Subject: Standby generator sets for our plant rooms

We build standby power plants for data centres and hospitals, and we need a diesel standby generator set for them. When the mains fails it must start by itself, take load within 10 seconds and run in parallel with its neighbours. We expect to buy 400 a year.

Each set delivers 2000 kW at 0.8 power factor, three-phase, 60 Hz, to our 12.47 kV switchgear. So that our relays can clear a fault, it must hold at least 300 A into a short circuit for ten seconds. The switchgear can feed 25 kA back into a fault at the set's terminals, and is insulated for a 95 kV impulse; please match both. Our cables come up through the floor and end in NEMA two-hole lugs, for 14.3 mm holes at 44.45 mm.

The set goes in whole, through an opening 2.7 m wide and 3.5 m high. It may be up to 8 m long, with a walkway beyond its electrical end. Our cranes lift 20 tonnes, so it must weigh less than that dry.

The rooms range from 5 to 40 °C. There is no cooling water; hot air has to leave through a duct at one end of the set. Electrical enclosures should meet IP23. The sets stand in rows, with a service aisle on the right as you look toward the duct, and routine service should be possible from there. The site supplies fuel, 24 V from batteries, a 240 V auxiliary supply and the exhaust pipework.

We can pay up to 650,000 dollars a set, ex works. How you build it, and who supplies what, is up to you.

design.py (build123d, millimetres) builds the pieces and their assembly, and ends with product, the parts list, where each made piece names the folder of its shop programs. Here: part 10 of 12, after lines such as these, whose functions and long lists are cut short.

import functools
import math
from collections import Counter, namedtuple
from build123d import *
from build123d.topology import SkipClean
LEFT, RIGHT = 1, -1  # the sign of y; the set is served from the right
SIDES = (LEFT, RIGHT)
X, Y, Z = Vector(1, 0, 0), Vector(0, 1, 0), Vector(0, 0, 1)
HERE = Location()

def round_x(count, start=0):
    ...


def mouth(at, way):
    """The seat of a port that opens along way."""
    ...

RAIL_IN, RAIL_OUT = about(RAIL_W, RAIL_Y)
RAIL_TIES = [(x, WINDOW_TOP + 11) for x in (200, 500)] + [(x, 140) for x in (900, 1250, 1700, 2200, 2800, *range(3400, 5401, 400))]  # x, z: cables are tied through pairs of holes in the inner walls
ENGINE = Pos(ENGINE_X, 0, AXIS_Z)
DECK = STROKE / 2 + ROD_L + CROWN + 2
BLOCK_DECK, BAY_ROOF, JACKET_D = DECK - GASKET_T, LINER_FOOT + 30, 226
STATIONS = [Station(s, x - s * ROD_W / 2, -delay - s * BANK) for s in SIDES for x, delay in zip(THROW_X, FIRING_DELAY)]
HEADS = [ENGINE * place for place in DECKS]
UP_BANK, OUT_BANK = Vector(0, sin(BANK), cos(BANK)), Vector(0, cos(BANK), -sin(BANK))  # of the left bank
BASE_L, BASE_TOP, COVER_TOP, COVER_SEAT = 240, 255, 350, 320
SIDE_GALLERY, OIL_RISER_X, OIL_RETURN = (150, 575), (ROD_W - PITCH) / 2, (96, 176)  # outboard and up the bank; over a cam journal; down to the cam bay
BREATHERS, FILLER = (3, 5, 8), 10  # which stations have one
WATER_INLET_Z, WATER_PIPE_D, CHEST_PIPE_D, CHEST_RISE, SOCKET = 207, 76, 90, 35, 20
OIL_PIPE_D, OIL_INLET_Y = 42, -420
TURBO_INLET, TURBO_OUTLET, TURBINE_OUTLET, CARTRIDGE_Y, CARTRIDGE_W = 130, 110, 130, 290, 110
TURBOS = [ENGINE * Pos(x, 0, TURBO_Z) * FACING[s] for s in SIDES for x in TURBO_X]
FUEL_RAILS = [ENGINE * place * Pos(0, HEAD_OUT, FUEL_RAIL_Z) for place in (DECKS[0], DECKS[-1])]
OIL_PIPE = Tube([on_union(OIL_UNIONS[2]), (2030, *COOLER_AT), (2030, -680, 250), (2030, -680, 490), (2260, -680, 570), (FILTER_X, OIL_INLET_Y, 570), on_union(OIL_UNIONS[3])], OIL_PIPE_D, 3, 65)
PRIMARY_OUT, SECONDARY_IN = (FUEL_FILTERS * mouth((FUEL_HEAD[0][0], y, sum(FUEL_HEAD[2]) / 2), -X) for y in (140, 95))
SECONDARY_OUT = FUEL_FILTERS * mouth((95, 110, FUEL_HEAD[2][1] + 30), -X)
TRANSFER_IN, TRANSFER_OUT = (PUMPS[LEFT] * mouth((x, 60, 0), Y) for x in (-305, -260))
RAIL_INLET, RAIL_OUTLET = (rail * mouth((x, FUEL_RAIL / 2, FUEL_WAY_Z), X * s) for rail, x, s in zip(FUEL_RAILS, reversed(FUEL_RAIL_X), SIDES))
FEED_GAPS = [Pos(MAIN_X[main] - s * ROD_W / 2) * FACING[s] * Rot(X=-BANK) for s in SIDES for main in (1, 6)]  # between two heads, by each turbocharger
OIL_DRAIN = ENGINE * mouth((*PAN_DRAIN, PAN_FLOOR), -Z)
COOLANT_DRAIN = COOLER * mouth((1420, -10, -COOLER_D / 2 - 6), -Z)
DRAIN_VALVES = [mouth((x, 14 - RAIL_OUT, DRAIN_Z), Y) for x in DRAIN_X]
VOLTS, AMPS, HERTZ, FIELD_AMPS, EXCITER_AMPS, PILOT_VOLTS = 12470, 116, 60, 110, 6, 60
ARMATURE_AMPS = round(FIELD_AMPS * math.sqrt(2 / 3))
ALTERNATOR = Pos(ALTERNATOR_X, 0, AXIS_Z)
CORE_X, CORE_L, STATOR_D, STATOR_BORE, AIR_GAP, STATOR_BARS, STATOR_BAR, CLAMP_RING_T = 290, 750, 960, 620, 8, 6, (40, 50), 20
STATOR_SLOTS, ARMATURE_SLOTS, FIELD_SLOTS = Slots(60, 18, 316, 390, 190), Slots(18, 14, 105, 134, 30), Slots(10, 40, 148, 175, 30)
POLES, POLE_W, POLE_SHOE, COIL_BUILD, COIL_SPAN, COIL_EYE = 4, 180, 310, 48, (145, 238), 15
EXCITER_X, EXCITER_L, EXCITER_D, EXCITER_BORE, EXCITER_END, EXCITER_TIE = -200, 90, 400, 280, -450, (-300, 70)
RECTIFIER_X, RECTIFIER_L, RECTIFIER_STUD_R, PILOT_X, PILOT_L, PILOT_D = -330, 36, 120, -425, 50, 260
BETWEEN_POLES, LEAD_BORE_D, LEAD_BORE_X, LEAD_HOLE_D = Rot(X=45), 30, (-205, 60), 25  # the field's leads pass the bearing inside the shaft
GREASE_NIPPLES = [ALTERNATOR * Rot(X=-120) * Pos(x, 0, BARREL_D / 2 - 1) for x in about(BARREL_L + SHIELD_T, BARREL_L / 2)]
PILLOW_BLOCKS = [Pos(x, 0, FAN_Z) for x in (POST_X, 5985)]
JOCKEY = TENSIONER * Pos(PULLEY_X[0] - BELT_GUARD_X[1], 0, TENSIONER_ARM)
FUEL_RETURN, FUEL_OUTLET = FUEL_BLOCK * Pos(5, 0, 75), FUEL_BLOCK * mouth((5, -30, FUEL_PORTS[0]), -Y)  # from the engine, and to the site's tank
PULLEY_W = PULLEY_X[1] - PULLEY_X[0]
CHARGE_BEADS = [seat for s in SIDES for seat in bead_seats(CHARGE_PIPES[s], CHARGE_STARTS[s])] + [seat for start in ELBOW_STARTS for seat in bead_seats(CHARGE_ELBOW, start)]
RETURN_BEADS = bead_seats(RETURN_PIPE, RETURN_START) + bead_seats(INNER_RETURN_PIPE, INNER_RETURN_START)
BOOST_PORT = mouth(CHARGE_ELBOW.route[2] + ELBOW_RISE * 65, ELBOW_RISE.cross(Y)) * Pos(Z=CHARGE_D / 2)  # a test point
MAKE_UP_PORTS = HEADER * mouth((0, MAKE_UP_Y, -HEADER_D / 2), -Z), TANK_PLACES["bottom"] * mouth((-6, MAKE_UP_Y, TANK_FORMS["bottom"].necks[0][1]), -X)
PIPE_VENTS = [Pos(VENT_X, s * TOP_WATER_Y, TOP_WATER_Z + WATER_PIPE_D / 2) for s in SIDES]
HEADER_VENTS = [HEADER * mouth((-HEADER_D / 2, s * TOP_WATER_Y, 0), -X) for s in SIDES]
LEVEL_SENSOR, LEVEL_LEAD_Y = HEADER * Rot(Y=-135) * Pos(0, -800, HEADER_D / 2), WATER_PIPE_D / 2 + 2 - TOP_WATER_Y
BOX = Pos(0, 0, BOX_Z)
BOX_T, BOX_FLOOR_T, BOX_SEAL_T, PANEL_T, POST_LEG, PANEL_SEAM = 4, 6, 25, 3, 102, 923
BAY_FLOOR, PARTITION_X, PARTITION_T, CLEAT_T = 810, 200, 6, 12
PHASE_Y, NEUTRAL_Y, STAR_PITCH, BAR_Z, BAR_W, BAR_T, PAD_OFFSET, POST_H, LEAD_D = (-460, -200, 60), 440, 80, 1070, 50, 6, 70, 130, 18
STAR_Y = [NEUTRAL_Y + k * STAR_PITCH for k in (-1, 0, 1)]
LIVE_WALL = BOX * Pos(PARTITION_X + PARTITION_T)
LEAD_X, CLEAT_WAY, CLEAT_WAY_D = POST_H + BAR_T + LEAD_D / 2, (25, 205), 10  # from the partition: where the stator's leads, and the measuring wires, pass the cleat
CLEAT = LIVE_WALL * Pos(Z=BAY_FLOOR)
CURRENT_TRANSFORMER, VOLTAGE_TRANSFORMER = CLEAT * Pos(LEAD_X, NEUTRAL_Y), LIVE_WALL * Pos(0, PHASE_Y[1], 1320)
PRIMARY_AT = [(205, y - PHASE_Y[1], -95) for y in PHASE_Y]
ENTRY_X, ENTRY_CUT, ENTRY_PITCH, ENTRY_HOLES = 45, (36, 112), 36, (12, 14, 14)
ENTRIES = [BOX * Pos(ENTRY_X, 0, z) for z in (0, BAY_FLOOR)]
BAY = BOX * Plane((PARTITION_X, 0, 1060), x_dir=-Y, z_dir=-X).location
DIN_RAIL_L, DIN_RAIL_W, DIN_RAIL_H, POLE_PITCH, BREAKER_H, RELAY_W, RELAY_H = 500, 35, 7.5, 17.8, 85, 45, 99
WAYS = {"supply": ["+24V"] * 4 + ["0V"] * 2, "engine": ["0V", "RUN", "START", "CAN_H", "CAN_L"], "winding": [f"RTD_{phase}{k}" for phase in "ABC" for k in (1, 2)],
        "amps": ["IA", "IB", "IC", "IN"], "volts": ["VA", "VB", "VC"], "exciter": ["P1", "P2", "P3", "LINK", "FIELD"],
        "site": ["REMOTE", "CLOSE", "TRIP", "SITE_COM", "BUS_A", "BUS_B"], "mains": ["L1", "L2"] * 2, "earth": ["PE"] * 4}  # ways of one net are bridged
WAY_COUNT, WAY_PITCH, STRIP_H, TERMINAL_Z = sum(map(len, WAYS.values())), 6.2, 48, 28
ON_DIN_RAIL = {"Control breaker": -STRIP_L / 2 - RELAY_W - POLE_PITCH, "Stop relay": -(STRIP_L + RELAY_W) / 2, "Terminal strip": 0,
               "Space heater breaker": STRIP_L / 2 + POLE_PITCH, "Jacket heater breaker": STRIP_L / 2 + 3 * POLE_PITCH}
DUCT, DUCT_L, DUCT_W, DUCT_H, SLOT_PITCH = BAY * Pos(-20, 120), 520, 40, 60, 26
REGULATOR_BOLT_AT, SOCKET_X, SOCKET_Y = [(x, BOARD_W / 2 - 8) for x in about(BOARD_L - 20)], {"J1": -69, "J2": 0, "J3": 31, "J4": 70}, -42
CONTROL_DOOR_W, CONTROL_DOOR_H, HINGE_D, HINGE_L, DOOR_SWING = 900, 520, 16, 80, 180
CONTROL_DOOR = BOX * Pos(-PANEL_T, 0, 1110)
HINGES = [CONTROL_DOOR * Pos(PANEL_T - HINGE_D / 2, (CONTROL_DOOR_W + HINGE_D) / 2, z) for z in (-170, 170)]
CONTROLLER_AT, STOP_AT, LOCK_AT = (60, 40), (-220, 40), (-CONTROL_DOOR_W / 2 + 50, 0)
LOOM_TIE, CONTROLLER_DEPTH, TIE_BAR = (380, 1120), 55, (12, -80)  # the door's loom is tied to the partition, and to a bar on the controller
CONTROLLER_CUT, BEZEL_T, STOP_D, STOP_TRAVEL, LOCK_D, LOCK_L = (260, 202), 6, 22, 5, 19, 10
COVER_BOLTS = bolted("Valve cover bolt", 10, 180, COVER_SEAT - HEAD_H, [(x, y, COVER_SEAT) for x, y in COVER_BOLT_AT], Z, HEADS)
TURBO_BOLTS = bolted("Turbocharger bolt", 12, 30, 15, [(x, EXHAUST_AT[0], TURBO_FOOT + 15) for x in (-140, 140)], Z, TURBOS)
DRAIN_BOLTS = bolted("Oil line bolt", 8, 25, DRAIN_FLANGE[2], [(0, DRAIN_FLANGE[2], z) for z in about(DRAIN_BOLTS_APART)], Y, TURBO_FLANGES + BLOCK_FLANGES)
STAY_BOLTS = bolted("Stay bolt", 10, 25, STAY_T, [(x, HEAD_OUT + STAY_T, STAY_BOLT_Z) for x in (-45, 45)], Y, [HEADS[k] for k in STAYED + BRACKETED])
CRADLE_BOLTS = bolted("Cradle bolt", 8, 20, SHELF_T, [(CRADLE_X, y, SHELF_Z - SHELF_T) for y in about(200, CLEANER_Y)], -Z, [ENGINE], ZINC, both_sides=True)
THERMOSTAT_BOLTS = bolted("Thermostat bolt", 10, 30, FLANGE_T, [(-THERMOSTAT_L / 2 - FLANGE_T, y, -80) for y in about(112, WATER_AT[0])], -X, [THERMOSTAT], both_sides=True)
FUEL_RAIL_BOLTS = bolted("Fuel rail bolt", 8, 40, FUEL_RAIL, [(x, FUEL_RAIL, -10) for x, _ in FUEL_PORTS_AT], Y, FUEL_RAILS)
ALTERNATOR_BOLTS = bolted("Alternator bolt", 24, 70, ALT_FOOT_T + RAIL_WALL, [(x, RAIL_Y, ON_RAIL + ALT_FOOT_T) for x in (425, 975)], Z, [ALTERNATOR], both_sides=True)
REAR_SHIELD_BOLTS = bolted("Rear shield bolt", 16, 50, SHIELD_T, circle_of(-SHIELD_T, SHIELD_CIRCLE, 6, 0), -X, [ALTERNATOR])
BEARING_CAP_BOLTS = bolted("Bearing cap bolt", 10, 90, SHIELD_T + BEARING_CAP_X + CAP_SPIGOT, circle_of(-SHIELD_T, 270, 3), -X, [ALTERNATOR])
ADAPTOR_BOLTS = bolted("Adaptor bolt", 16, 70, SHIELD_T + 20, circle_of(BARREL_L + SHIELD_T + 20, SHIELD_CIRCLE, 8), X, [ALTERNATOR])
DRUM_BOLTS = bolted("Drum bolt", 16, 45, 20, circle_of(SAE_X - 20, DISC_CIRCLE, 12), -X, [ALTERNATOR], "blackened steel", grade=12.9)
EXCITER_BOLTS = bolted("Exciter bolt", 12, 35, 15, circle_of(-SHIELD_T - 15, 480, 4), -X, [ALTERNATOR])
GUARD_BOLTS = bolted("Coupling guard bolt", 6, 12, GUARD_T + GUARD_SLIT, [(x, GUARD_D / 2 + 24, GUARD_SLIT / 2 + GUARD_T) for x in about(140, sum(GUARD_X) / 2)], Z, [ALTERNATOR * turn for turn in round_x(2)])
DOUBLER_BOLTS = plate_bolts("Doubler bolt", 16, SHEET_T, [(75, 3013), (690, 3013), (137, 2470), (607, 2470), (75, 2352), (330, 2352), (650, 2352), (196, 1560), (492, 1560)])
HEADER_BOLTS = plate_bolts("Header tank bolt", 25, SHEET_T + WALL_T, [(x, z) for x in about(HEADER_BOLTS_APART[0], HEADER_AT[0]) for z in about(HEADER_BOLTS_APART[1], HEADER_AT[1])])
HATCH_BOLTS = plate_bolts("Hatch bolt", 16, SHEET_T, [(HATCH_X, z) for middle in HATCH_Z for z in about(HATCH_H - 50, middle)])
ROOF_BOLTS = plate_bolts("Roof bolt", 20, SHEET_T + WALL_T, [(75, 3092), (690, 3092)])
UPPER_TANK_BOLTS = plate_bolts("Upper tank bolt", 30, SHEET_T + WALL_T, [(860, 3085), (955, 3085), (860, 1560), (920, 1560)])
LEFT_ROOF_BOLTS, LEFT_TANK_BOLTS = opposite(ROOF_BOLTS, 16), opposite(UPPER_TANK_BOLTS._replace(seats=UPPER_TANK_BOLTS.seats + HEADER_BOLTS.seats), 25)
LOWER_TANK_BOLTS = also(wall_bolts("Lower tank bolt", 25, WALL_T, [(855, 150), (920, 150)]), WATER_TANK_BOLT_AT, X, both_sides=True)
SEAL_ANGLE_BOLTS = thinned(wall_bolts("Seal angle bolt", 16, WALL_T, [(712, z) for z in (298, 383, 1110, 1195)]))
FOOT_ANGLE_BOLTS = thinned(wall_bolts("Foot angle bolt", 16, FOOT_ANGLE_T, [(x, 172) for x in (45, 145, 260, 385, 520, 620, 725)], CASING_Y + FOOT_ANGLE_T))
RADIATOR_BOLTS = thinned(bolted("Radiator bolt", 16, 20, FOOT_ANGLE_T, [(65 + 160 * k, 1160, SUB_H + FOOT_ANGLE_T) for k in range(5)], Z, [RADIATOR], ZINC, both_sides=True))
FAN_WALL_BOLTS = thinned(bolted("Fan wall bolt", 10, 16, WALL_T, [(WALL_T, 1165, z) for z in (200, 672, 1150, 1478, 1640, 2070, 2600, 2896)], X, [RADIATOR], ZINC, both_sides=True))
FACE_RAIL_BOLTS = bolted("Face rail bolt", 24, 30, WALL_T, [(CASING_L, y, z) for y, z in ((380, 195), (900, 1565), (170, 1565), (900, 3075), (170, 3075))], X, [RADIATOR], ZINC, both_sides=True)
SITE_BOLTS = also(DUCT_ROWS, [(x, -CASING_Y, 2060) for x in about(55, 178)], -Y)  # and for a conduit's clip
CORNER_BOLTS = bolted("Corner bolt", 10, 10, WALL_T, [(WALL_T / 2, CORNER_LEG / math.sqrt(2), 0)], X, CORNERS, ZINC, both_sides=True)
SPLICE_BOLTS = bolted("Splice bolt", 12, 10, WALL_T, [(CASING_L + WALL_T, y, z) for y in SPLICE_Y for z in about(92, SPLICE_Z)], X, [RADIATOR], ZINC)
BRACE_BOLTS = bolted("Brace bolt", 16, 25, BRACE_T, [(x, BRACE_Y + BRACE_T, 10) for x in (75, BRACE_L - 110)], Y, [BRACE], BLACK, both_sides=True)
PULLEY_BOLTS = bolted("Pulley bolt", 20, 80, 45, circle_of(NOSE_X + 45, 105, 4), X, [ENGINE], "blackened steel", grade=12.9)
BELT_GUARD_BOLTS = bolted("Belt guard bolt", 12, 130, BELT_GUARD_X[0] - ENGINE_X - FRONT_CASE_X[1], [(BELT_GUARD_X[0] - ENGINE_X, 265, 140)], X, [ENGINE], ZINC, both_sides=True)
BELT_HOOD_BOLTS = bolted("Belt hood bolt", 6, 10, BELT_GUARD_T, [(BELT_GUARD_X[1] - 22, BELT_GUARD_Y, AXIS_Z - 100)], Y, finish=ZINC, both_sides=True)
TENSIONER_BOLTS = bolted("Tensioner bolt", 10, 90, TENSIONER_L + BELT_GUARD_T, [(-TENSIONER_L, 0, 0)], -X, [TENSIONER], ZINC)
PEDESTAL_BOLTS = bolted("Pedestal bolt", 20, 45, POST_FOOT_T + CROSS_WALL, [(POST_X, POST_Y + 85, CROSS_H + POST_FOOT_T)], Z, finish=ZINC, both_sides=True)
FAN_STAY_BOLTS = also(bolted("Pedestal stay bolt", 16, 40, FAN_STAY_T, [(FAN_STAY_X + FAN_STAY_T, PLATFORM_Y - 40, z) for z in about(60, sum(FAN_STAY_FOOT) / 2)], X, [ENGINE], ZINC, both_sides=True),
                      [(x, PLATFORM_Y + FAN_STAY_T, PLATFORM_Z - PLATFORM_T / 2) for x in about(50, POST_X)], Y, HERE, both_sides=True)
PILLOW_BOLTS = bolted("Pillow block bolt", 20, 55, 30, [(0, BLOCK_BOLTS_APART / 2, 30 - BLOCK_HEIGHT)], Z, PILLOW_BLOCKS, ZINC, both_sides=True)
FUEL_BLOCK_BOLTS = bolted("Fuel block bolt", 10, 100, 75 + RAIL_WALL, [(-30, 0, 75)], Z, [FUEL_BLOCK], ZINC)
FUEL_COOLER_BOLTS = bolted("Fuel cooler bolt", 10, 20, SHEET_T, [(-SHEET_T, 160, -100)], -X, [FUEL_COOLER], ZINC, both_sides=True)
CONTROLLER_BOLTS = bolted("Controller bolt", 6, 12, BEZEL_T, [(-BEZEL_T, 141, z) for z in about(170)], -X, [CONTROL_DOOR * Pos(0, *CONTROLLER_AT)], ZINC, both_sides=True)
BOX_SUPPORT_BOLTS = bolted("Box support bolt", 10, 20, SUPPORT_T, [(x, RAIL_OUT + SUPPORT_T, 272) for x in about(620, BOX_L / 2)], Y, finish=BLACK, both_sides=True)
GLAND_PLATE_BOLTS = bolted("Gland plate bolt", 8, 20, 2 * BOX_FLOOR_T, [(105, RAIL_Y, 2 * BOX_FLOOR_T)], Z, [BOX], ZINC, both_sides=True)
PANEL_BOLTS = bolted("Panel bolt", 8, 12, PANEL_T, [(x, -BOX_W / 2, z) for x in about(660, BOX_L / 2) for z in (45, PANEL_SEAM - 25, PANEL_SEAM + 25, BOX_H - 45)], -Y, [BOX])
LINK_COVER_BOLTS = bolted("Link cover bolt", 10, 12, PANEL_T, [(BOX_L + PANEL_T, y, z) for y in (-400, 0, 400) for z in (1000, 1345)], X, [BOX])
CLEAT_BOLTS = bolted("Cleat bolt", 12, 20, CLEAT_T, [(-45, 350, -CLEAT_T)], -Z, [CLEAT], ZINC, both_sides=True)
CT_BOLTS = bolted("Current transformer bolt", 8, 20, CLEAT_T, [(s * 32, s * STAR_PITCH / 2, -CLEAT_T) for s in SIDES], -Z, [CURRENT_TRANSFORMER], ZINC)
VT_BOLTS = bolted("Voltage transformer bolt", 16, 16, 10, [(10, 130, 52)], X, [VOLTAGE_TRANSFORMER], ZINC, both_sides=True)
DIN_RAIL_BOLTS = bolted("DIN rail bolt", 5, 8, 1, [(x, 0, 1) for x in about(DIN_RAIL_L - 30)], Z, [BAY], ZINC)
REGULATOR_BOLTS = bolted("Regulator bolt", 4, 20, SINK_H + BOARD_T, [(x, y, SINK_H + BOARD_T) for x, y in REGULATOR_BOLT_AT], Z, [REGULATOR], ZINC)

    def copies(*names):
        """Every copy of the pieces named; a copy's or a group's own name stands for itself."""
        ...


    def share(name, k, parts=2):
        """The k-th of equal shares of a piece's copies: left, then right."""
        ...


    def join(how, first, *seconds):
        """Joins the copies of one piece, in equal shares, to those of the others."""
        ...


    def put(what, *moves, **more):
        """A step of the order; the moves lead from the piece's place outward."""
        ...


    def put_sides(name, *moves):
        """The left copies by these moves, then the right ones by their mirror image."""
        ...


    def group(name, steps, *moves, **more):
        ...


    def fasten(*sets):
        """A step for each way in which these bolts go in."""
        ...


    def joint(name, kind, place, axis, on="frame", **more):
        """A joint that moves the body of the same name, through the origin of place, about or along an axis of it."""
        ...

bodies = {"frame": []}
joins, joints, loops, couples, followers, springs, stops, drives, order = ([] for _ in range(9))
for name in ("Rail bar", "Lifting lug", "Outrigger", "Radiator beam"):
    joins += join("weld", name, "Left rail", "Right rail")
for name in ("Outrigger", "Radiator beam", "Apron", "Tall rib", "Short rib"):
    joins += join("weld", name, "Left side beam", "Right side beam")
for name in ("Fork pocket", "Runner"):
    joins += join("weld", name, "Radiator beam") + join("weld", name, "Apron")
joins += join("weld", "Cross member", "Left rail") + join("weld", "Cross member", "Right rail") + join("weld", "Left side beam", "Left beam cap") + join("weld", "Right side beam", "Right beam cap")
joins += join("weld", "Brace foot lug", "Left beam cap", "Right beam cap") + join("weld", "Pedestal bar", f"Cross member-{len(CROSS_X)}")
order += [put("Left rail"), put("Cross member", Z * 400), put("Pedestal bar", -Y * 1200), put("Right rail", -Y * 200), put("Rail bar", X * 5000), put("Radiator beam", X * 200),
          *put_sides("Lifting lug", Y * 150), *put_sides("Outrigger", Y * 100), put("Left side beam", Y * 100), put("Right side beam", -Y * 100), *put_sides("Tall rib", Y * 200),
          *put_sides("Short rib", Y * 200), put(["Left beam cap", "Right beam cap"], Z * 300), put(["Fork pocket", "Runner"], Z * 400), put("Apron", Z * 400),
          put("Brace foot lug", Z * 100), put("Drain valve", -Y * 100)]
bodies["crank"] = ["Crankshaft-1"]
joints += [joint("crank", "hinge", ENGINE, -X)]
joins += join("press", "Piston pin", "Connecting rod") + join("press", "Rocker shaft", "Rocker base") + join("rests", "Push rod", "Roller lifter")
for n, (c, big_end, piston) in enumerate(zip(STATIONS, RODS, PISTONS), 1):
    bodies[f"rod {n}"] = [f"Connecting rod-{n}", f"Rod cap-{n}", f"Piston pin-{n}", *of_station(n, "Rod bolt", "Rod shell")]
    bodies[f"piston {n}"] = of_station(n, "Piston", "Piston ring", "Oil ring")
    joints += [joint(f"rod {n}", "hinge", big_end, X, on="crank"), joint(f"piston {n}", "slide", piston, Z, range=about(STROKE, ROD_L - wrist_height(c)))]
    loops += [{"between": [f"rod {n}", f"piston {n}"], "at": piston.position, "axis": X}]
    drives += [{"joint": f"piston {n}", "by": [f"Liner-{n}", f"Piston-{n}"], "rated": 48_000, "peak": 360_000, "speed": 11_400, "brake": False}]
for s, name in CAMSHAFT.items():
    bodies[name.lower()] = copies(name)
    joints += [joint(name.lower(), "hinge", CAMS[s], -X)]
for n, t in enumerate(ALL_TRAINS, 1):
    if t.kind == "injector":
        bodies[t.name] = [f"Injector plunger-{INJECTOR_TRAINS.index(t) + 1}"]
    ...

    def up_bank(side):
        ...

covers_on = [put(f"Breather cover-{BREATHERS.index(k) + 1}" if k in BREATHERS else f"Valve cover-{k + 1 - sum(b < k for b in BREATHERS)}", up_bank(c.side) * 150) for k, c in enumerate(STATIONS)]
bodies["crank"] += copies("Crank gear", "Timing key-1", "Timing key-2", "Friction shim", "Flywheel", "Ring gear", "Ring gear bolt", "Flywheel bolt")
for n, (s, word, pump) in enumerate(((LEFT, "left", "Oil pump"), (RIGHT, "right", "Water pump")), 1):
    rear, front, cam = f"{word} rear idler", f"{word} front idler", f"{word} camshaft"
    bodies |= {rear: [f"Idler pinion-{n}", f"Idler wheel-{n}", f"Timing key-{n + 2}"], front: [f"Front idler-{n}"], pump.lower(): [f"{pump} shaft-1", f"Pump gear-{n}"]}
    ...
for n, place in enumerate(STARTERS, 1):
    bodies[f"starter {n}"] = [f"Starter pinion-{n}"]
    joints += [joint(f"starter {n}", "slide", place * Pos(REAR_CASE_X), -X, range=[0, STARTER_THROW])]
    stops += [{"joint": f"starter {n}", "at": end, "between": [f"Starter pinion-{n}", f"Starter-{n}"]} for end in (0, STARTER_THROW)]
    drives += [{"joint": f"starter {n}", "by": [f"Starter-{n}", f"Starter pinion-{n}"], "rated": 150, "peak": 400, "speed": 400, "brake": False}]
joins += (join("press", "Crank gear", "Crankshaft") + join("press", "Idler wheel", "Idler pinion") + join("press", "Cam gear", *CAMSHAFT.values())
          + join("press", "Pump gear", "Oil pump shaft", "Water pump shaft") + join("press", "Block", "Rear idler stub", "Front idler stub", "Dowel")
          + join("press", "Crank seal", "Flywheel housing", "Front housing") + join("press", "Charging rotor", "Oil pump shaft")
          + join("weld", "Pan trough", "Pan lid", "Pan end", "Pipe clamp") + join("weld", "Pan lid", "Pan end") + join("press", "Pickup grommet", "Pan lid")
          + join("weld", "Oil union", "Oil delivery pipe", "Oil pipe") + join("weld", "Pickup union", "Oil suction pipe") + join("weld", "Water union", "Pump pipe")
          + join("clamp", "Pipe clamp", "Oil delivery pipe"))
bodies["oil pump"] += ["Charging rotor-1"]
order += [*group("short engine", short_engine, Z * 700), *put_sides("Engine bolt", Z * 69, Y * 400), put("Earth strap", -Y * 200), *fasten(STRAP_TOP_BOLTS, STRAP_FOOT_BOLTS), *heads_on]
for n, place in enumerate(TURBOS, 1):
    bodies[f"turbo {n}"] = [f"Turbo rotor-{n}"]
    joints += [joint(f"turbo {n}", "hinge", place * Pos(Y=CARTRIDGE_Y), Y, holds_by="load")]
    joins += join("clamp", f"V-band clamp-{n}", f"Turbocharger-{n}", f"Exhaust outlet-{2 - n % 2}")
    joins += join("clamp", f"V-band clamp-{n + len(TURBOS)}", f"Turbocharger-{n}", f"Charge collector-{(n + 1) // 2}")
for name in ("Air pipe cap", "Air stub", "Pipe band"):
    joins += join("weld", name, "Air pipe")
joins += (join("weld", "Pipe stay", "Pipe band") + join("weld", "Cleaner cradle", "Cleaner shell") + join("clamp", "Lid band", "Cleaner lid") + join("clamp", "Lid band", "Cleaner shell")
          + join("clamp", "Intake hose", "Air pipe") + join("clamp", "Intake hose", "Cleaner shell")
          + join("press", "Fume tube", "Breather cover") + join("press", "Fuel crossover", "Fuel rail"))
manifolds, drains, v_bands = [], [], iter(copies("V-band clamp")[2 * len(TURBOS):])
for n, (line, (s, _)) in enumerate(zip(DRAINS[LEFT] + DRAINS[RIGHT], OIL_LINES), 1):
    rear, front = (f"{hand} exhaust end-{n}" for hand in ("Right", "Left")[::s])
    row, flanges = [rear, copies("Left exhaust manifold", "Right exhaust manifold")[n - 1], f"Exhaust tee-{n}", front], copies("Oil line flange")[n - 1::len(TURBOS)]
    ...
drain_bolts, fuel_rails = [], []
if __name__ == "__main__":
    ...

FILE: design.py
    for copy, seat in zip(copies("Oil line bolt"), DRAIN_BOLTS.seats):
        way, out = Plane(seat).z_dir, Y * math.copysign(1, seat.position.Y)
        drain_bolts += [put(copy, way * 27, out * 19, Z * 500) if abs(way.X) > 0.5 else put(copy, way * 27, X * 30, out * 600)]
    for k, (s, place) in enumerate(zip(SIDES, FUEL_RAILS)):
        out = Plane(place).y_dir
        fuel_rails += group(f"fuel rail {k + 1}", [put(share("Fuel rail", k)), put(share("Fuel seal", k), out * -10)], out * 60, -X * 350, Y * s * 300)
    order += [put("Inlet manifold", Z * 600), put("Inlet manifold bolt", Z * 300), *manifolds, put("Left water manifold", up_bank(LEFT) * 500), put("Right water manifold", up_bank(RIGHT) * 500),
              put("Thermostat housing", Z * 300), *fuel_rails, *fasten(THERMOSTAT_BOLTS, FUEL_RAIL_BOLTS),
              *put_sides("Exhaust bolt", OUT_BANK * -32, UP_BANK * 600), *put_sides("Water manifold bolt", OUT_BANK * -32, UP_BANK * 600),
              put("Thermostat", Z * 200), put("Coolant sensor", X * 60), put("Fuel crossover", -X * 300), put("Speed pickup", Z * 120), *covers_on, *fasten(COVER_BOLTS), *drains]
    for n in (1, 2):
        turbo_pair = [put(what, Y * s * 100) for k, s in zip((n, n + 2), SIDES) for what in (f"V-band clamp-{k}", [f"Turbocharger-{k}", f"Turbo rotor-{k}"])]
        order += group(f"turbo pair {n}", [put(f"Exhaust outlet-{n}"), *turbo_pair], Z * 400)
    order += [*fasten(TURBO_BOLTS), *drain_bolts, put(copies("V-band clamp")[len(TURBOS):2 * len(TURBOS)], Z * 100), put("Charge collector", Z * 100)]
    for k, s in enumerate(SIDES):
        order += group(f"air pipe {k + 1}", [put(share("Air pipe", k)), *[put(band, X * 2400) for band in share("Pipe band", k)], put(share("Air pipe cap", k), X * 100),
                                             put(share("Air stub", k), Y * s * -100), put(share("Pipe stay", k), -Z * 100)], Y * s * 400)
    order += [put("Left pipe bracket", Y * 300), put("Right pipe bracket", -Y * 300), *fasten(STAY_BOLTS),
              *[put(f"Fume tube-{n}", up_bank(STATIONS[k].side) * (SOCKET + 1), Plane(HEADS[k]).y_dir * 400) for n, k in enumerate(BREATHERS, 1)]]
    air_cleaners = [put(["Left cleaner bracket", "Right cleaner bracket"], -X * 60, Z * 180, -X * 400), put("Intake hose", -X * 200), *put_sides("Cleaner bracket bolt", -X * 110, Y * 400)]
    for n in (1, 2):
        air_cleaners += group(f"air cleaner {n}", [put(f"Cleaner shell-{n}"), put(f"Cleaner cradle-{n}", -Z * 100), put(f"Air filter element-{n}", -X * 400),
                                                   put(f"Lid band-{n}", -X * 150), put(f"Cleaner lid-{n}", -X * 150)], -X * 500)
    air_cleaners += fasten(CRADLE_BOLTS)

    # The rotor turns with the crankshaft: the rubber discs' teeth are a push fit in the drum.
    bodies["crank"] += copies("Coupling drum", "Drum bolt", "Coupling disc", "Coupling hub", "Hub key", "Rotor shaft", "Rotor core", "Field coil", "Coil wedge", "Blower", "Drive bearing inner",
                              "Rear bearing inner", "Exciter armature core", "Exciter armature winding", "Rotating rectifier", "Pilot rotor")
    joins += (join("weld", "Barrel", "End ring", "Drive ring", "Stator bar", "Foot gusset", "Hood wall") + join("weld", "Foot gusset", "Alternator foot") + join("weld", "Hood wall", "Outlet hood")
              + join("weld", "Stator core", "Clamp ring") + join("weld", "Clamp ring-1", "Stator bar") + join("weld", "Clamp ring-2", "Stator bar") + join("glue", "Coil wedge", "Field coil")
              + join("press", "Rotor shaft", "Rotor core", "Blower", "Drive bearing inner", "Rear bearing inner", "Exciter armature core", "Rotating rectifier", "Pilot rotor", "Coupling hub")
              + join("press", "Exciter housing", "Exciter field core", "Pilot stator") + join("glue", "Coupling disc", "Coupling hub") + join("press", "Coupling disc", "Coupling drum")
              + join("clamp", "Coupling guard", "Adaptor") + join("glue", "Stator winding", "Stator core") + join("glue", "Field coil", "Rotor core")
              + join("glue", "Exciter field winding", "Exciter field core") + join("glue", "Exciter armature winding", "Exciter armature core"))

    def wound(core, winding):
        return [put(core), put(winding, in_place="wound")]

    alternator = [
        put("Barrel"), put("Stator bar", X * 1600), put("End ring", -X * 100), put("Drive ring", X * 100), *put_sides("Foot gusset", Y * 200), put("Alternator foot", -Z * 300),
        put("Hood wall", X * 300), put("Outlet hood", Z * 700),
        *group("stator", [put("Stator core"), put("Clamp ring-1", -X * 50), put("Clamp ring-2", X * 50), put("Stator winding", in_place="wound")], -X * 1400),
        *group("rotor", [put("Rotor core"), put("Field coil", in_place="wound"), put("Coil wedge", X * 600),
                         put("Rotor shaft", X * 1600), put("Blower", X * 500), put(["Drive bearing outer", "Drive bearing inner"], X * 300),
                         put("Bearing cap", -X * 500), put(["Rear bearing outer", "Rear bearing inner"], -X * 450)], X * 2100),
        put("Drive shield", X * 300), put("Rear shield", -X * 450), *fasten(REAR_SHIELD_BOLTS, BEARING_CAP_BOLTS),
        *group("exciter armature", wound("Exciter armature core", "Exciter armature winding"), -X * 350), put("Rotating rectifier", -X * 200), put(["Pilot rotor", "Pilot stator"], -X * 100),
        *group("exciter field", [*wound("Exciter field core", "Exciter field winding"), put("Exciter housing", -X * 250)], -X * 450), *fasten(EXCITER_BOLTS),
        put("Hub key", Z * 50), *group("coupling", [put("Coupling hub"), put("Coupling disc-1", X * 150), put("Coupling disc-2", X * 150)], X * 200),
        put("Adaptor", X * 300), *fasten(ADAPTOR_BOLTS), put("Grease nipple", Plane(GREASE_NIPPLES[0]).z_dir * 20), put(["Space heater", "Earth stud-2"], -X * 300)]
    order += [put("Coupling drum", -X * 100), *fasten(DRUM_BOLTS), *group("alternator", alternator, -X * 180, Z * 20, -X * 200, Z * 1500), *fasten(ALTERNATOR_BOLTS),
              put(share("Housing flange bolt", 0), -X * 47, Z * 700), put(share("Housing flange bolt", 1), -X * 47, -Z * 200),
              put("Coupling guard-2", Z * 700, turn={"at": ALTERNATOR.position, "axis": X, "angle": 180}), put("Coupling guard-1", Z * 700), *fasten(GUARD_BOLTS), *air_cleaners]

    # The crankshaft turns the fan at half its speed.
    bodies["crank"] += copies("Damper", "Crank pulley", "Pulley bolt")
    bodies["fan"] = copies("Fan shaft", "Fan", "Fan pulley", "Fan key", "Pillow block ring")
    bodies["jockey"] = ["Jockey pulley-1"]
    joints += [joint("fan", "hinge", PILLOW_BLOCKS[0], -X), joint("jockey", "hinge", JOCKEY * Pos(PULLEY_W / 2), -X)]
    couples += [{"follows": "fan", "drive": "crank", "between": ["Fan pulley-1", "Crank pulley-1"], "belt": "Fan belt-1"},
                {"follows": "jockey", "drive": "crank", "between": ["Jockey pulley-1", "Crank pulley-1"], "belt": "Fan belt-1", "crossed": True}]
    joins += (join("press", "Fan shaft", "Fan", "Fan pulley", "Pillow block ring") + join("weld", "Pedestal post", "Pedestal foot") + join("weld", "Pedestal post", "Fan platform")
              + join("weld", "Belt guard front", "Pedestal post") + join("weld", "Belt guard back", "Damper guard", "Guard spacer"))

    joins += (join("weld", "Fan wall", "Fan shroud", "Fan guard drum", "Brace head lug", "Charge elbow", "Inner return pipe") + join("weld", "Plenum floor", "Left side wall", "Right side wall")
              + join("weld", "Header tank", "Header tank end", "Filler neck") + join("weld", "Bottom tank", "Water core") + join("weld", "Water tank", "Water core", "Inner water pipe")
              + join("weld", "Cool air tank", "Air core") + join("weld", "Hot air tank", "Air core") + join("press", "Fuel hose", "Fuel block") + join("press", "Fuel hose", "Fuel cooler")
              + join("weld", "Charge bead", "Left charge pipe", "Right charge pipe", "Charge elbow") + join("weld", "Return bead", "Return pipe", "Inner return pipe") + join("weld", "Return pipe bracket", "Return pipe"))
    charge_beads, return_beads = ([put(copy, Plane(seat).z_dir * 40) for copy, seat in zip(copies(name), seats)] for name, seats in (("Charge bead", CHARGE_BEADS), ("Return bead", RETURN_BEADS)))
    HOSES = {"Charge hose-1": ("Charge collector-1", "Left charge pipe"), "Charge hose-2": ("Charge collector-2", "Right charge pipe"),
             "Riser hose-1": ("Left charge pipe", "Charge elbow-1"), "Riser hose-2": ("Right charge pipe", "Charge elbow-2"),
             "Riser hose-3": ("Charge elbow-1", "Hot air tank"), "Riser hose-4": ("Charge elbow-2", "Hot air tank"),
             "Return hose-1": ("Inlet manifold", "Return pipe"), "Return hose-2": ("Return pipe", "Inner return pipe"), "Return hose-3": ("Inner return pipe", "Cool air tank"),
             "Water hose-1": ("Thermostat housing", "Left water pipe"), "Water hose-2": ("Left water pipe", "Inner water pipe-1"),
             "Water hose-3": ("Thermostat housing", "Right water pipe"), "Water hose-4": ("Right water pipe", "Inner water pipe-2"),
             "Suction hose-1": ("Suction elbow", "Suction pipe"), "Suction hose-2": ("Suction pipe", "Bottom tank"), "Bypass hose-1": ("Thermostat housing", "Suction elbow")}
    for name, ends in HOSES.items():
        joins += join("clamp", name, *ends)
    fan_drive = [
        put("Pedestal foot"), put("Pedestal post", Z * 100), put("Fan platform", Z * 100), put("Belt guard front", -X * 100),
        *[put([f"Pillow block-{n}", f"Pillow block ring-{n}"], Z * 500) for n in (1, 2)], *fasten(PILLOW_BOLTS), put("Fan shaft", X * 800), put("Fan key", Z * 50), put("Fan pulley", -X * 200), put("Fan", X * 200),
        put(["Tensioner", "Jockey pulley"], -X * 200), *fasten(TENSIONER_BOLTS)]
    radiator = [
        put("Plenum floor"), put("Left side wall", Y * 100), put("Right side wall", -Y * 100),
        *group("water section", [put("Bottom tank"), put("Screw plug-5", -X * 50), *put_sides("Water core", Z * 100), put("Water tank", Z * 100), put("Inner water pipe", -X * 200)], X * 1200),
        *group("air section", [put("Cool air tank"), *put_sides("Air core", Z * 100), put("Hot air tank", Z * 100)], X * 400),
        *group("header tank", [put("Header tank"), *put_sides("Header tank end", Y * 50), put("Filler neck", Z * 100), put("Level sensor", Plane(LEVEL_SENSOR).z_dir * 50)], Z * 400), put("Seal angle", -X * 800),
        *group("fan wall", [put("Fan wall"), put("Fan shroud", X * 100), put(["Fan guard drum", "Brace head lug"], -X * 100), put("Charge elbow", -X * 900), put("Inner return pipe", X * 400),
                            *charge_beads[4:], *return_beads[2:], put(share("Screw plug", 1), Plane(BOOST_PORT).z_dir * 30), put("Fuel cooler", X * 100), *fasten(FUEL_COOLER_BOLTS)], -X * 900),
        put("Roof", Z * 200), put("Pressure cap", Z * 50), put(["Bottom face rail", "Lower face rail", "Upper face rail", "Top face rail"], X * 200), put(["Splice plate", "Corner brace"], X * 50),
        put(["Top doubler", "Upper doubler", "Middle doubler", "Hatch"], -Y * 100), put("Left foot angle", Y * 100), put("Right foot angle", -Y * 100),
        *fasten(UPPER_TANK_BOLTS, LEFT_TANK_BOLTS, LOWER_TANK_BOLTS, HEADER_BOLTS, SEAL_ANGLE_BOLTS, FAN_WALL_BOLTS, ROOF_BOLTS, LEFT_ROOF_BOLTS,
                FACE_RAIL_BOLTS, SPLICE_BOLTS, CORNER_BOLTS, SITE_BOLTS, DOUBLER_BOLTS, HATCH_BOLTS, FOOT_ANGLE_BOLTS)]

    # The endless belt is slipped over its pulleys and the hoses are slid along their pipes
    order += [
        put("Damper", X * 100), *group("damper guard", [put("Belt guard back"), put(["Damper guard", "Guard spacer"], -X * 50)], X * 200), put("Crank pulley", X * 200), *fasten(BELT_GUARD_BOLTS, PULLEY_BOLTS),
        put("Suction pipe", Z * 800), *group("fan drive", fan_drive, X * 180, Z * 2000), put("Left pedestal stay", Y * 100, Z * 2000), put("Right pedestal stay", -Y * 400), *fasten(PEDESTAL_BOLTS, FAN_STAY_BOLTS),
        put("Fan belt", in_place="wound"), put("Belt guard band", Z * 1400), *fasten(BELT_HOOD_BOLTS),
        *group("radiator", radiator, X * 1400), *fasten(RADIATOR_BOLTS), *put_sides("Fan grille", Y * 170, Z * 300, Y * 1200), *put_sides("Grille bolt", -X * 12, Y * 100, Z * 3000),
        *group("return pipe", [put("Return pipe"), *return_beads[:2], put("Return pipe bracket", -Z * 100)], -X * 100, Z * 1500), *put_sides("Return bracket bolt", -X * 18, Y * 120, Z * 1500),
        *group("left charge pipe", [put("Left charge pipe"), *charge_beads[:2]], Y * 900), *group("right charge pipe", [put("Right charge pipe"), *charge_beads[2:4]], -Y * 900),
        put("Left water pipe", Y * 60, -X * 20, Y * 900), put("Right water pipe", -Y * 60, -X * 20, -Y * 900),
        put(list(HOSES), in_place="threaded"), put("Fuel block", Z * 20, -Y * 300), put("Fuel hose", in_place="threaded"), put("Left brace", Y * 200), put("Right brace", -Y * 200), *fasten(BRACE_BOLTS, FUEL_BLOCK_BOLTS)]

    # The control door opens once its lock is turned.
    bodies |= {"door": copies("Control door", "Hinge socket half", "Bonding stud-1", "Controller", "Controller bolt", "Stop button", "Stop button nut", "Lock", "Lock nut"),
               "lock": ["Lock plug-1", "Lock cam-1"], "stop button": ["Stop button head-1"]}
    joints += [joint("door", "hinge", HINGES[0], -Z, range=[0, DOOR_SWING], after={"lock": 90}, holds_by="hand", lifts_off=True),
               joint("lock", "hinge", CONTROL_DOOR * Pos(0, *LOCK_AT), X, on="door", range=[0, 90], holds_by=["Lock-1", "Lock plug-1"]),
               joint("stop button", "slide", CONTROL_DOOR * Pos(0, *STOP_AT), X, on="door", range=[0, STOP_TRAVEL])]
    stops += [{"joint": "door", "at": 0, "between": ["Control door-1", "Box rear wall-1"]}]
    for name in ("Box floor", "Box roof"):
        joins += join("weld", name, "Right box post", "Box front wall", "Box rear wall")
    joins += (join("weld", "Partition", "Box rear wall", "Box roof") + join("weld", "Box rear wall", "Hinge pin half") + join("weld", "Hinge socket half", "Control door")
              + join("weld", "Bonding stud", "Control door", "Partition") + join("glue", "Box seal", "Box front wall") + join("glue", "Wiring duct", "Partition") + join("snap", "Cable entry", "Box floor", "Partition")
              + [[f"{name}-1", "DIN rail-1", "snap"] for name in ON_DIN_RAIL])
    terminal_box = [
        put("Box floor"), put(["Box rear wall", "Right box post"], Z * 100), put("Box front wall", X * 100), put("Partition", Z * 700), put("Box roof", Z * 100), put("Hinge pin half", -X * 50), put("Bonding stud-2", -X * 300),
        put("Voltage transformer", -Y * 1000), *fasten(VT_BOLTS), put("Post insulator", X * 10, -Y * 1400), put(["Busbar", "Neutral bar"], X * 10, -Y * 1400), put(["Busbar bolt", "Star point bolt"], X * 30, -Y * 1400),
        *group("cleat", [put("Lead cleat"), put("Current transformer", Z * 50), *fasten(CT_BOLTS)], -Y * 1400), *fasten(CLEAT_BOLTS),
        put("Cable entry-1", Z * 50, X * 800), put("Cable entry-2", Z * 150, -X * 200), put("Earth stud-1", Z * 50, X * 800), put("Box seal", X * 50),
        put(["DIN rail", "Wiring duct"], -X * 300), *fasten(DIN_RAIL_BOLTS), *[put(name, -X * 300) for name in ON_DIN_RAIL],
        *group("regulator", [put("Regulator sink"), put("Regulator board", Y * 200)], -X * 100, -Z * 60, -X * 200), *fasten(REGULATOR_BOLTS)]
    order += [*put_sides("Box support", Y * 200), *fasten(BOX_SUPPORT_BOLTS), *group("terminal box", terminal_box, -X * 900), put("Gland plate", -Y * 1400), put("Box bolt", Z * 30, -X * 400, -Y * 1400), *fasten(GLAND_PLATE_BOLTS),
              *group("door", [put("Control door"), put("Hinge socket half", Y * 50), put("Bonding stud-1", X * 50)], Z * 32, -X * 100),
              put("Controller", -X * 100), put(["Stop button", "Stop button head"], -X * 100), put(["Lock", "Lock plug"], -X * 100),
              put(["Lock nut", "Stop button nut"], X * 100, -Y * 600), put("Lock cam", X * 100, -Y * 400), *fasten(CONTROLLER_BOLTS),
              put(["Lower side panel", "Upper side panel"], -Y * 100), put("Link cover", X * 100), *fasten(PANEL_BOLTS, LINK_COVER_BOLTS)]

    def hose_line(name, kind, d, start, end, *way, **holds):
        """A hose between two ports, each a copy and a seat, by way of free lengths, holds and points of the engine; it ends at the ports' walls, without adaptors"""
        ends = {key: {"on": copy, "by": "fitting", "at": (seat * Pos(5.5)).position, "out": Plane(seat).z_dir} for key, (copy, seat) in (("start", start), ("end", end))}
        run = ["start", *[(ENGINE * Pos(*step)).position if isinstance(step, tuple) else step for step in way], "end"]
        return {"name": name, "ends": ends, "holds": holds, "runs": [run], "cables": [{"kind": kind, "d": d, "from": "start", "to": "end"}]}

    # Fuel: site, primary filter, transfer pump, secondary filters, left rail, right rail, cooler, site. Oil for the turbochargers comes from the side galleries.
    FUEL_LINE, FEED_LINE = ("yellow NBR fuel hose DN12", 19), ("yellow braided PTFE oil hose DN8", 12)
    on_oil_pipe = {"tie": "Oil pipe-1", "at": (ENGINE * Pos(*OIL_PIPE.route[3]) * Pos(0, -(OIL_PIPE_D + FUEL_LINE[1]) / 2, -120)).position, "along": -Z}
    harnesses = [
        hose_line("Fuel suction", *FUEL_LINE, ("Fuel filters-1", PRIMARY_OUT), ("Oil pump-1", TRANSFER_IN), 735, (2060, 700, 200)),
        hose_line("Fuel delivery", *FUEL_LINE, ("Oil pump-1", TRANSFER_OUT), ("Fuel filters-1", SECONDARY_IN), 695, (2110, 660, 200)),
        hose_line("Fuel feed", *FUEL_LINE, ("Fuel filters-1", SECONDARY_OUT), ("Fuel rail-1", RAIL_INLET), 325) | {"after": "@fuel rail 1"},
        hose_line("Fuel return", *FUEL_LINE, ("Fuel rail-2", RAIL_OUTLET), ("Fuel block-1", FUEL_RETURN), 645, (2400, -650, 510), (2200, -750, 510), "tie", 710, (1950, -700, 60), tie=on_oil_pipe),
        hose_line("Oil drain", "black NBR oil hose DN12", 19, ("Pan trough-1", OIL_DRAIN), ("Drain valve-1", DRAIN_VALVES[0]), 640),
        hose_line("Coolant drain", "black EPDM coolant hose DN8", 14, ("Oil cooler-1", COOLANT_DRAIN), ("Drain valve-2", DRAIN_VALVES[1]), 665, (1470, -540, -250), (1570, -520, -400))]
    for n, (turbo, gap) in enumerate(zip(TURBOS, FEED_GAPS), 1):
        x, y, z = (ENGINE.inverse() * turbo * Pos(Y=CARTRIDGE_Y)).position
        way = math.copysign(1, gap.position.X - x)
        ends = ("Block-1", ENGINE * gap * Pos(0, SIDE_GALLERY[0], BLOCK_DECK)), (f"Turbocharger-{n}", ENGINE * mouth((x + way * CARTRIDGE_W / 2, y, z), X * way))
        harnesses += [hose_line(f"Turbocharger oil {n}", *FEED_LINE, *ends, 940, tuple((gap * Pos(0, 40, DECK + COVER_TOP + 30)).position), (x + way * 200, math.copysign(400, y), 1080)) | {"after": f"Head gasket-{len(STATIONS)}"}]
        harnesses[-1]["ends"]["end"]["after"] = "Charge collector-1"

    # Air leaves the top pipes for the header tank, which keeps the pump's suction flooded.
    VENT_LINE, MAKE_UP_LINE = ("black EPDM coolant hose DN8", 14), ("black EPDM coolant hose DN12", 19)
    in_plenum = [hose_line(f"Coolant vent {n}", *VENT_LINE, (f"Inner water pipe-{n}", vent), ("Header tank-1", inlet), 850) for n, (vent, inlet) in enumerate(zip(PIPE_VENTS, HEADER_VENTS), 1)]
    in_plenum += [hose_line("Coolant make-up", *MAKE_UP_LINE, ("Header tank-1", MAKE_UP_PORTS[0]), ("Bottom tank-1", MAKE_UP_PORTS[1]), 2830)]
    harnesses += [line | {"after": "Seal angle-2"} for line in in_plenum]

    # Supplies and what they feed; the batteries and the main breaker belong to the site
    #   12,470 V, 116 A, 60 Hz: stator winding, three leads to the phase bars, three through the current transformer to the neutral bar
    #   120 V: voltage transformer on the phase bars, to regulator and controller
    #   60 V, 6 A: pilot exciter, regulator, exciter field; exciter armature, rotating rectifier, four field coils in series at 110 A
    #   24 V, 900 A each for seconds: batteries to the two starters; 45 A: charging alternator, through the 60 A fuse
    #   24 V, 12 A: 25 A fuse, control breaker, controller and stop relay; the stop button drops the relay, which cuts RUN and START
    #   RUN feeds the engine module, which drives the sixteen injectors and reads speed, cam timing, oil pressure, coolant heat and level
    #   240 V from the site: a 32 A breaker for the jacket heater, a 6 A one for the space heater
    NETS = {"BAT+": ("4 mm2 red", 12), "BAT-": ("4 mm2 black", 12), "+24V": ("2 mm2 red", 10), "0V": ("2 mm2 black", 10), "RUN": ("2 mm2 orange", 10),
            "START": ("1.5 mm2 white", 0), "CRANK": ("1.5 mm2 white", 0), "CAN_H": ("0.75 mm2 yellow", 0), "CAN_L": ("0.75 mm2 green", 0),  # a twisted pair, SAE J1939
            "CHARGE+": ("25 mm2 red", 45), "CHARGE-": ("25 mm2 black", 45), "B+": ("120 mm2 red", 45), "B-": ("120 mm2 black", 45),
            "L1": ("10 mm2 black", 25), "L2": ("10 mm2 red", 25), "PE": ("6 mm2 green-yellow", 0), "FRAME": ("70 mm2 green-yellow", 0), "JACKET1": ("6 mm2 black", 25), "JACKET2": ("6 mm2 red", 25),
            "SPACE1": ("1.5 mm2 black", 1.7), "SPACE2": ("1.5 mm2 red", 1.7), "F+": ("25 mm2 red silicone", FIELD_AMPS), "F-": ("25 mm2 black silicone", FIELD_AMPS),
            **dict.fromkeys(WAYS["exciter"], ("1.5 mm2 brown", EXCITER_AMPS)), **dict.fromkeys(WAYS["amps"], ("1.5 mm2 grey", 4)), **dict.fromkeys(WAYS["volts"], ("0.75 mm2 violet", 0.1)),
            **dict.fromkeys(WAYS["site"], ("0.75 mm2 orange", 1)), **{f"F{k}": ("25 mm2 white silicone", FIELD_AMPS) for k in range(POLES)},
            **{f"E{k}": ("16 mm2 white silicone", ARMATURE_AMPS) for k in range(3)}, **{f"INJ{k + 1}{pole}": ("1 mm2 white PTFE", 1) for k in range(len(STATIONS)) for pole in "+-"}}
    SIGNAL, BARE_BASE, HEADS_ON = ("0.5 mm2 blue", 0.1), "Drain valve-2", "Injector bolt-16"
    STANDS = {"ring": 11, "ferrule": 5, "pluggable": 10, "Deutsch": 26, "M40": 90, "screw": 2}  # from a seat to where the free length starts

    def spot(frame, *at):
        return (frame * Pos(*at)).position

    def heading(frame, way):
        return spot(frame, way) - frame.position

    def end(copy, by, nets, frame, at, out, **more):
        """An end at a point of a frame, with the nets of its pins in turn."""
        words = {"on": copy, "by": by, "nets": nets, "out": out, **more}
        return {"at": spot(frame, at), **{key: heading(frame, value) if isinstance(value, Vector) else value for key, value in words.items() if value is not None}}

    def hold(frame, at, along, **how):
        return {"at": spot(frame, at), "along": heading(frame, along), **how}

    def free_length(first, points, last):
        """The length of a smooth curve between two ends or holds, with a little slack."""
        places = [s["at"] + s["out"] * STANDS.get(s["by"].split()[0], 0) if "out" in s else s["at"] for s in (first, last)]
        places[1:1] = points
        ways = [s["out"] if "out" in s else s["along"] * math.copysign(1, s["along"].dot(near - s["at"])) for s, near in ((first, places[1]), (last, places[-2]))]
        return round(1.003 * Edge.make_spline(places, [ways[0], -ways[1]]).length)

    def run(*way, **how):
        return {"via": way, **how}

    def harness(name, after, ends, *runs, cable=None, finished=None):
        """A run leads through ends by their names, holds, points, and free lengths where a smooth curve won't do.
        The pins of the first end that has a net feed that net's other pins, the last of them all that remain.
        A harness that is laid early is finished at a later step."""
        holds, laid, pins = {}, [], {}
        for each_run in runs:
            via, last, between = [], None, []
            for step in each_run["via"]:
                if not isinstance(step, (str, dict)):
                    between.append(step)
                    continue
                key = step if isinstance(step, str) else next((key for key, known in holds.items() if known is step), f"hold {len(holds) + 1}")
                station = ends.get(key) or holds.setdefault(key, step)
                if last and all(isinstance(point, Vector) for point in between):
                    via.append(free_length(last, between, station))
                via, last, between = [*via, *between, key], station, []
            laid.append({**each_run, "via": via})
        for station in (*ends.values(), *holds.values()) if finished else ():
            station.setdefault("after", finished)
        for key, station in ends.items():
            for pin, net in enumerate(station.pop("nets"), 1):
                pins.setdefault(net, []).append((station.get("on"), f"{key}.{pin}"))
        wires = []
        for net, (first, *others) in pins.items():
            feeds = [first, *[pin for pin in others if pin[0] == first[0]]]
            wires += [[net, feeds[min(k, len(feeds) - 1)][1], pin[1], *NETS.get(net, SIGNAL)] for k, pin in enumerate(pin for pin in others if net and pin not in feeds)]
        harnesses.append({"name": name, "after": after, "ends": ends, "holds": holds, "runs": laid, **({"cables": [cable]} if cable else {"wires": wires})})

    def lead(name, after, start, *way, cable=None, **how):
        harness(name, after, {"start": start, "end": way[-1]}, run("start", *way[:-1], "end", **how), cable=cable)

    # The stator's leads, and the voltage transformer's
    def high_voltage(net, mm2, d, amps):
        return {"kind": f"1x{mm2} silicone cable 15 kV", "d": d, "from": "start", "to": "end", "cores": [[net, "1", "1", "red", amps]]}

    COIL_ENDS = (CORE_X - STATOR_SLOTS.overhang, 0, (STATOR_SLOTS.inner + STATOR_SLOTS.outer) / 2)
    LUG_BOLTS = [*copies("Busbar bolt")[:3], "Star point bolt-2", "Busbar bolt-4", "Star point bolt-1"]
    for n, (y, angle, bolt) in enumerate(zip((*PHASE_Y, *STAR_Y), (44, 30, 16, -16, -30, -44), LUG_BOLTS), 1):
        bar = LIVE_WALL * Pos(POST_H + BAR_T, y, BAR_Z)
        lead(f"Stator lead T{n}", "@terminal box", end("Stator winding-1", "lead", [f"T{n}"], ALTERNATOR * Rot(X=angle), COIL_ENDS, -X),
             hold(CLEAT, (LEAD_X, y, -CLEAT_T / 2), Z, by="Lead cleat-1"), end(bolt, "ring M12", [f"T{n}"], bar, Vector(), -Z, row=X), cable=high_voltage(f"T{n}", 35, LEAD_D, AMPS))
        if y in PHASE_Y:
            lead(f"Primary lead T{n}", "Cleat bolt-2", end(bolt, "ring M12", [f"T{n}"], bar, X * 6, Z, row=X),
                 end("Voltage transformer-1", "screw", [f"T{n}"], VOLTAGE_TRANSFORMER, PRIMARY_AT[n - 1], -Z), cable=high_voltage(f"T{n}", 6, 11, 0.1))

    # The rotor's leads are banded to the shaft with glass tape
    def coil_end(k, side, net):
        return end(f"Field coil-{k % POLES + 1}", "solder", [net], ALTERNATOR * Rot(X=90 * k), (CORE_X - COIL_BUILD - COIL_EYE + 10, side * 12, COIL_SPAN[0]), -Z)

    RECTIFIER_FACE, ON_SHAFT = RECTIFIER_X + RECTIFIER_L, ALTERNATOR * BETWEEN_POLES
    for k, turn in enumerate(round_x(3)):
        lead(f"Armature lead {k + 1}", "Rotating rectifier-1", end("Exciter armature winding-1", "lead", [f"E{k}"], ALTERNATOR * turn, (EXCITER_X - ARMATURE_SLOTS.overhang, 0, RECTIFIER_STUD_R), -X),
             end("Rotating rectifier-1", "screw", [f"E{k}"], ALTERNATOR * turn, (RECTIFIER_FACE + 14, 0, RECTIFIER_STUD_R), X))
    for k in range(1, POLES):
        lead(f"Pole link {k}", "Rotor shaft-1", coil_end(k, -1, f"F{k}"), hold(ON_SHAFT * Rot(X=90 * k), (CORE_X - COIL_BUILD - COIL_EYE + 10, 0, 72.5), Y, by="tape", on="Rotor shaft-1"), coil_end(k + 1, 1, f"F{k}"))
    band = hold(ON_SHAFT, (175, 0, 77), X, by="tape", on="Rotor shaft-1")
    harness("Field leads", "Rotor shaft-1",
            {"rectifier": end("Rotating rectifier-1", "screw", ["F+", "F-"], ON_SHAFT, (RECTIFIER_FACE + 14, 0, RECTIFIER_STUD_R - 11), -Z, row=Y, pitch=14, after="Rotating rectifier-1"),
             "plus": coil_end(1, 1, "F+"), "minus": coil_end(0, -1, "F-")},
            run("rectifier", *[spot(ON_SHAFT, x + way * out, 0, r) for x, way in zip(LEAD_BORE_X, (-1, 1)) for out, r in ((45, 45), (-25, 3), (-70, 3))[::-way]], band), run(band, "plus"), run(band, "minus"))

    # The terminal box and the heaters
    def strip(group, side, nets=None):
        """A group of the terminal strip's ways, from above (1) or below (-1)."""
        groups = list(WAYS)
        middle = sum(len(WAYS[name]) for name in groups[:groups.index(group)]) + len(nets or WAYS[group]) / 2
        return end("Terminal strip-1", "ferrule", nets or WAYS[group], BAY, ((middle - WAY_COUNT / 2) * WAY_PITCH, side * STRIP_H / 2, TERMINAL_Z), Y * side, row=X, pitch=WAY_PITCH)

    def poles(name, side, nets, height=BREAKER_H, pitch=POLE_PITCH):
        return end(f"{name}-1", "ferrule", nets, BAY, (ON_DIN_RAIL[name], side * height / 2, TERMINAL_Z), Y * side, row=X, pitch=pitch)

    def entry(n, hole):
        return hold(ENTRIES[n - 1], (0, (1 - hole) * ENTRY_PITCH, BOX_FLOOR_T / 2), Z, by=f"Cable entry-{n}")

    def on_rail(side, d, span):
        """The ties of a bundle along a span of a base rail."""
        return [hold(HERE, (x, side * (RAIL_IN - d / 2), z), X, tie="Left rail-1" if side == LEFT else "Right rail-1", after=BARE_BASE) for x, z in RAIL_TIES if span[0] <= x <= span[1]]

    STOP_LOOPS, TRIM = ["S11", "S12", "S21", "S22"], ["EXCITE", "COMMON", "BIAS"]
    PLUGS = {"control": ["+24V", "0V", "CAN_H", "CAN_L", "CRANK", "STOPPED", *TRIM], "measuring": WAYS["winding"] + WAYS["amps"] + WAYS["volts"], "remote": WAYS["site"]}
    SLOTS = {"breaker": -7, "relay": -5, "supply": -4, "engine": -2, "winding": -1, "J1": -1, "amps": 0, "volts": 1, "exciter": 2, "J2": 2, "site": 3, "J3": 3, "mains": 5, "J4": 5, "space": 7, "jacket": 8}
    CONTROLLER_BACK = CONTROL_DOOR * Pos(CONTROLLER_DEPTH, *CONTROLLER_AT)
    panel = {**{name: strip(name, 1) for name in WAYS if name in SLOTS},
             "breaker": poles("Control breaker", 1, ["+24V", "0V"]), "space": poles("Space heater breaker", 1, ["L1", "L2"]), "jacket": poles("Jacket heater breaker", 1, ["L1", "L2"]),
             "relay": poles("Stop relay", 1, ["+24V", "0V", *STOP_LOOPS, "STOPPED", "+24V", "RUN", "CRANK", "START"], RELAY_H, 4),
             **{ref: {"board": "Regulator board-1", "ref": ref, "nets": nets} for ref, nets in zip(SOCKET_X, (WAYS["exciter"][:3], WAYS["exciter"][3:], ["VA", None, "VB", None, "VC"], TRIM))},
             **{name: end("Controller-1", f"pluggable 5.08 {len(nets)}", nets, CONTROLLER_BACK, (0, 60 - 75 * k, 0), X, row=Y) for k, (name, nets) in enumerate(PLUGS.items())},
             "stop": end("Stop button-1", "screw", STOP_LOOPS, CONTROL_DOOR, (47, *STOP_AT), X, row=Y, pitch=4)}
    in_duct = {slot: hold(DUCT, ((slot - 0.8) * SLOT_PITCH, 0, TERMINAL_Z), X) for slot in SLOTS.values() if slot < 8}
    on_door = [hold(CONTROLLER_BACK, (TIE_BAR[0] + d / 2, y, TIE_BAR[1]), Y, tie="Controller-1") for y, d in ((105, 18), (30, 13), (-45, 8))]
    by_hinge = hold(BOX, (PARTITION_X - 9, *LOOM_TIE), Z, tie="Partition-1")
    harness("Panel", "Controller bolt-4", panel, run(*in_duct.values(), **{"in": "Wiring duct-1"}),
            *[run(in_duct[slot], 90, spot(DUCT, slot * SLOT_PITCH, DUCT_W / 2, DUCT_H - 16), name) for name, slot in SLOTS.items() if name in SOCKET_X],
            *[run(in_duct[min(slot, 7)], spot(DUCT, slot * SLOT_PITCH, -DUCT_W / 2, TERMINAL_Z), name) for name, slot in SLOTS.items() if name not in SOCKET_X],
            run(in_duct[-7], spot(DUCT, -DUCT_L / 2, 0, TERMINAL_Z), by_hinge, 590, on_door[0], cover="spiral"), run(*on_door, "stop", cover="spiral"), *[run(tie, name) for tie, name in zip(on_door, PLUGS)])

    # The winding's three Pt100 sensors, both transformers and both exciters
    under_strip, under_cleat, in_cleat = hold(BAY, (0, -130, 60), Y), hold(CLEAT, (*CLEAT_WAY, -150), Z), hold(CLEAT, (*CLEAT_WAY, -CLEAT_T / 2), Z, by="Lead cleat-1")
    on_exciter = hold(ALTERNATOR * Rot(X=-72.7), (EXCITER_TIE[0], 0, EXCITER_D / 2 + 17), X, tie="Exciter housing-1")
    harness("Alternator", "@terminal box",
            {**{name: strip(name, -1) for name in ("winding", "amps", "volts", "exciter")},
             "sensors": end("Stator winding-1", "lead", WAYS["winding"], ALTERNATOR * Rot(X=-90), COIL_ENDS, -X),
             "ct": end("Current transformer-1", "ferrule", WAYS["amps"], CURRENT_TRANSFORMER, (-60, 0, 30), -X, row=Y, pitch=10),
             "vt": end("Voltage transformer-1", "ferrule", WAYS["volts"], VOLTAGE_TRANSFORMER, (CLEAT_WAY[0], CLEAT_WAY[1] - PHASE_Y[1], -75), -Z, row=Y, pitch=10),
             "pilot": end("Pilot stator-1", "lead", WAYS["exciter"][:3], ALTERNATOR, (PILOT_X - 15, 100, 0), -X),
             "field": end("Exciter field winding-1", "lead", WAYS["exciter"][3:], ALTERNATOR, (EXCITER_X - FIELD_SLOTS.overhang, FIELD_SLOTS.outer - 5, 0), -X)},
            *[run(name, under_strip) for name in ("winding", "amps", "volts", "exciter")], run(under_strip, entry(2, 1), spot(CLEAT, -80, 100, -230), under_cleat, cover="braid"),
            run(under_cleat, in_cleat, "vt", cover="braid"), run(in_cleat, spot(CLEAT, 25, 330, 70), "ct", cover="braid"), run(under_cleat, spot(ALTERNATOR, -510, 205, 170), on_exciter, "sensors", cover="braid"),
            run(on_exciter, spot(ALTERNATOR, -470, 160, 20), "pilot", cover="braid"), run(on_exciter, spot(ALTERNATOR, -330, 225, 35), spot(ALTERNATOR, -300, 195, 5), "field", cover="braid"))
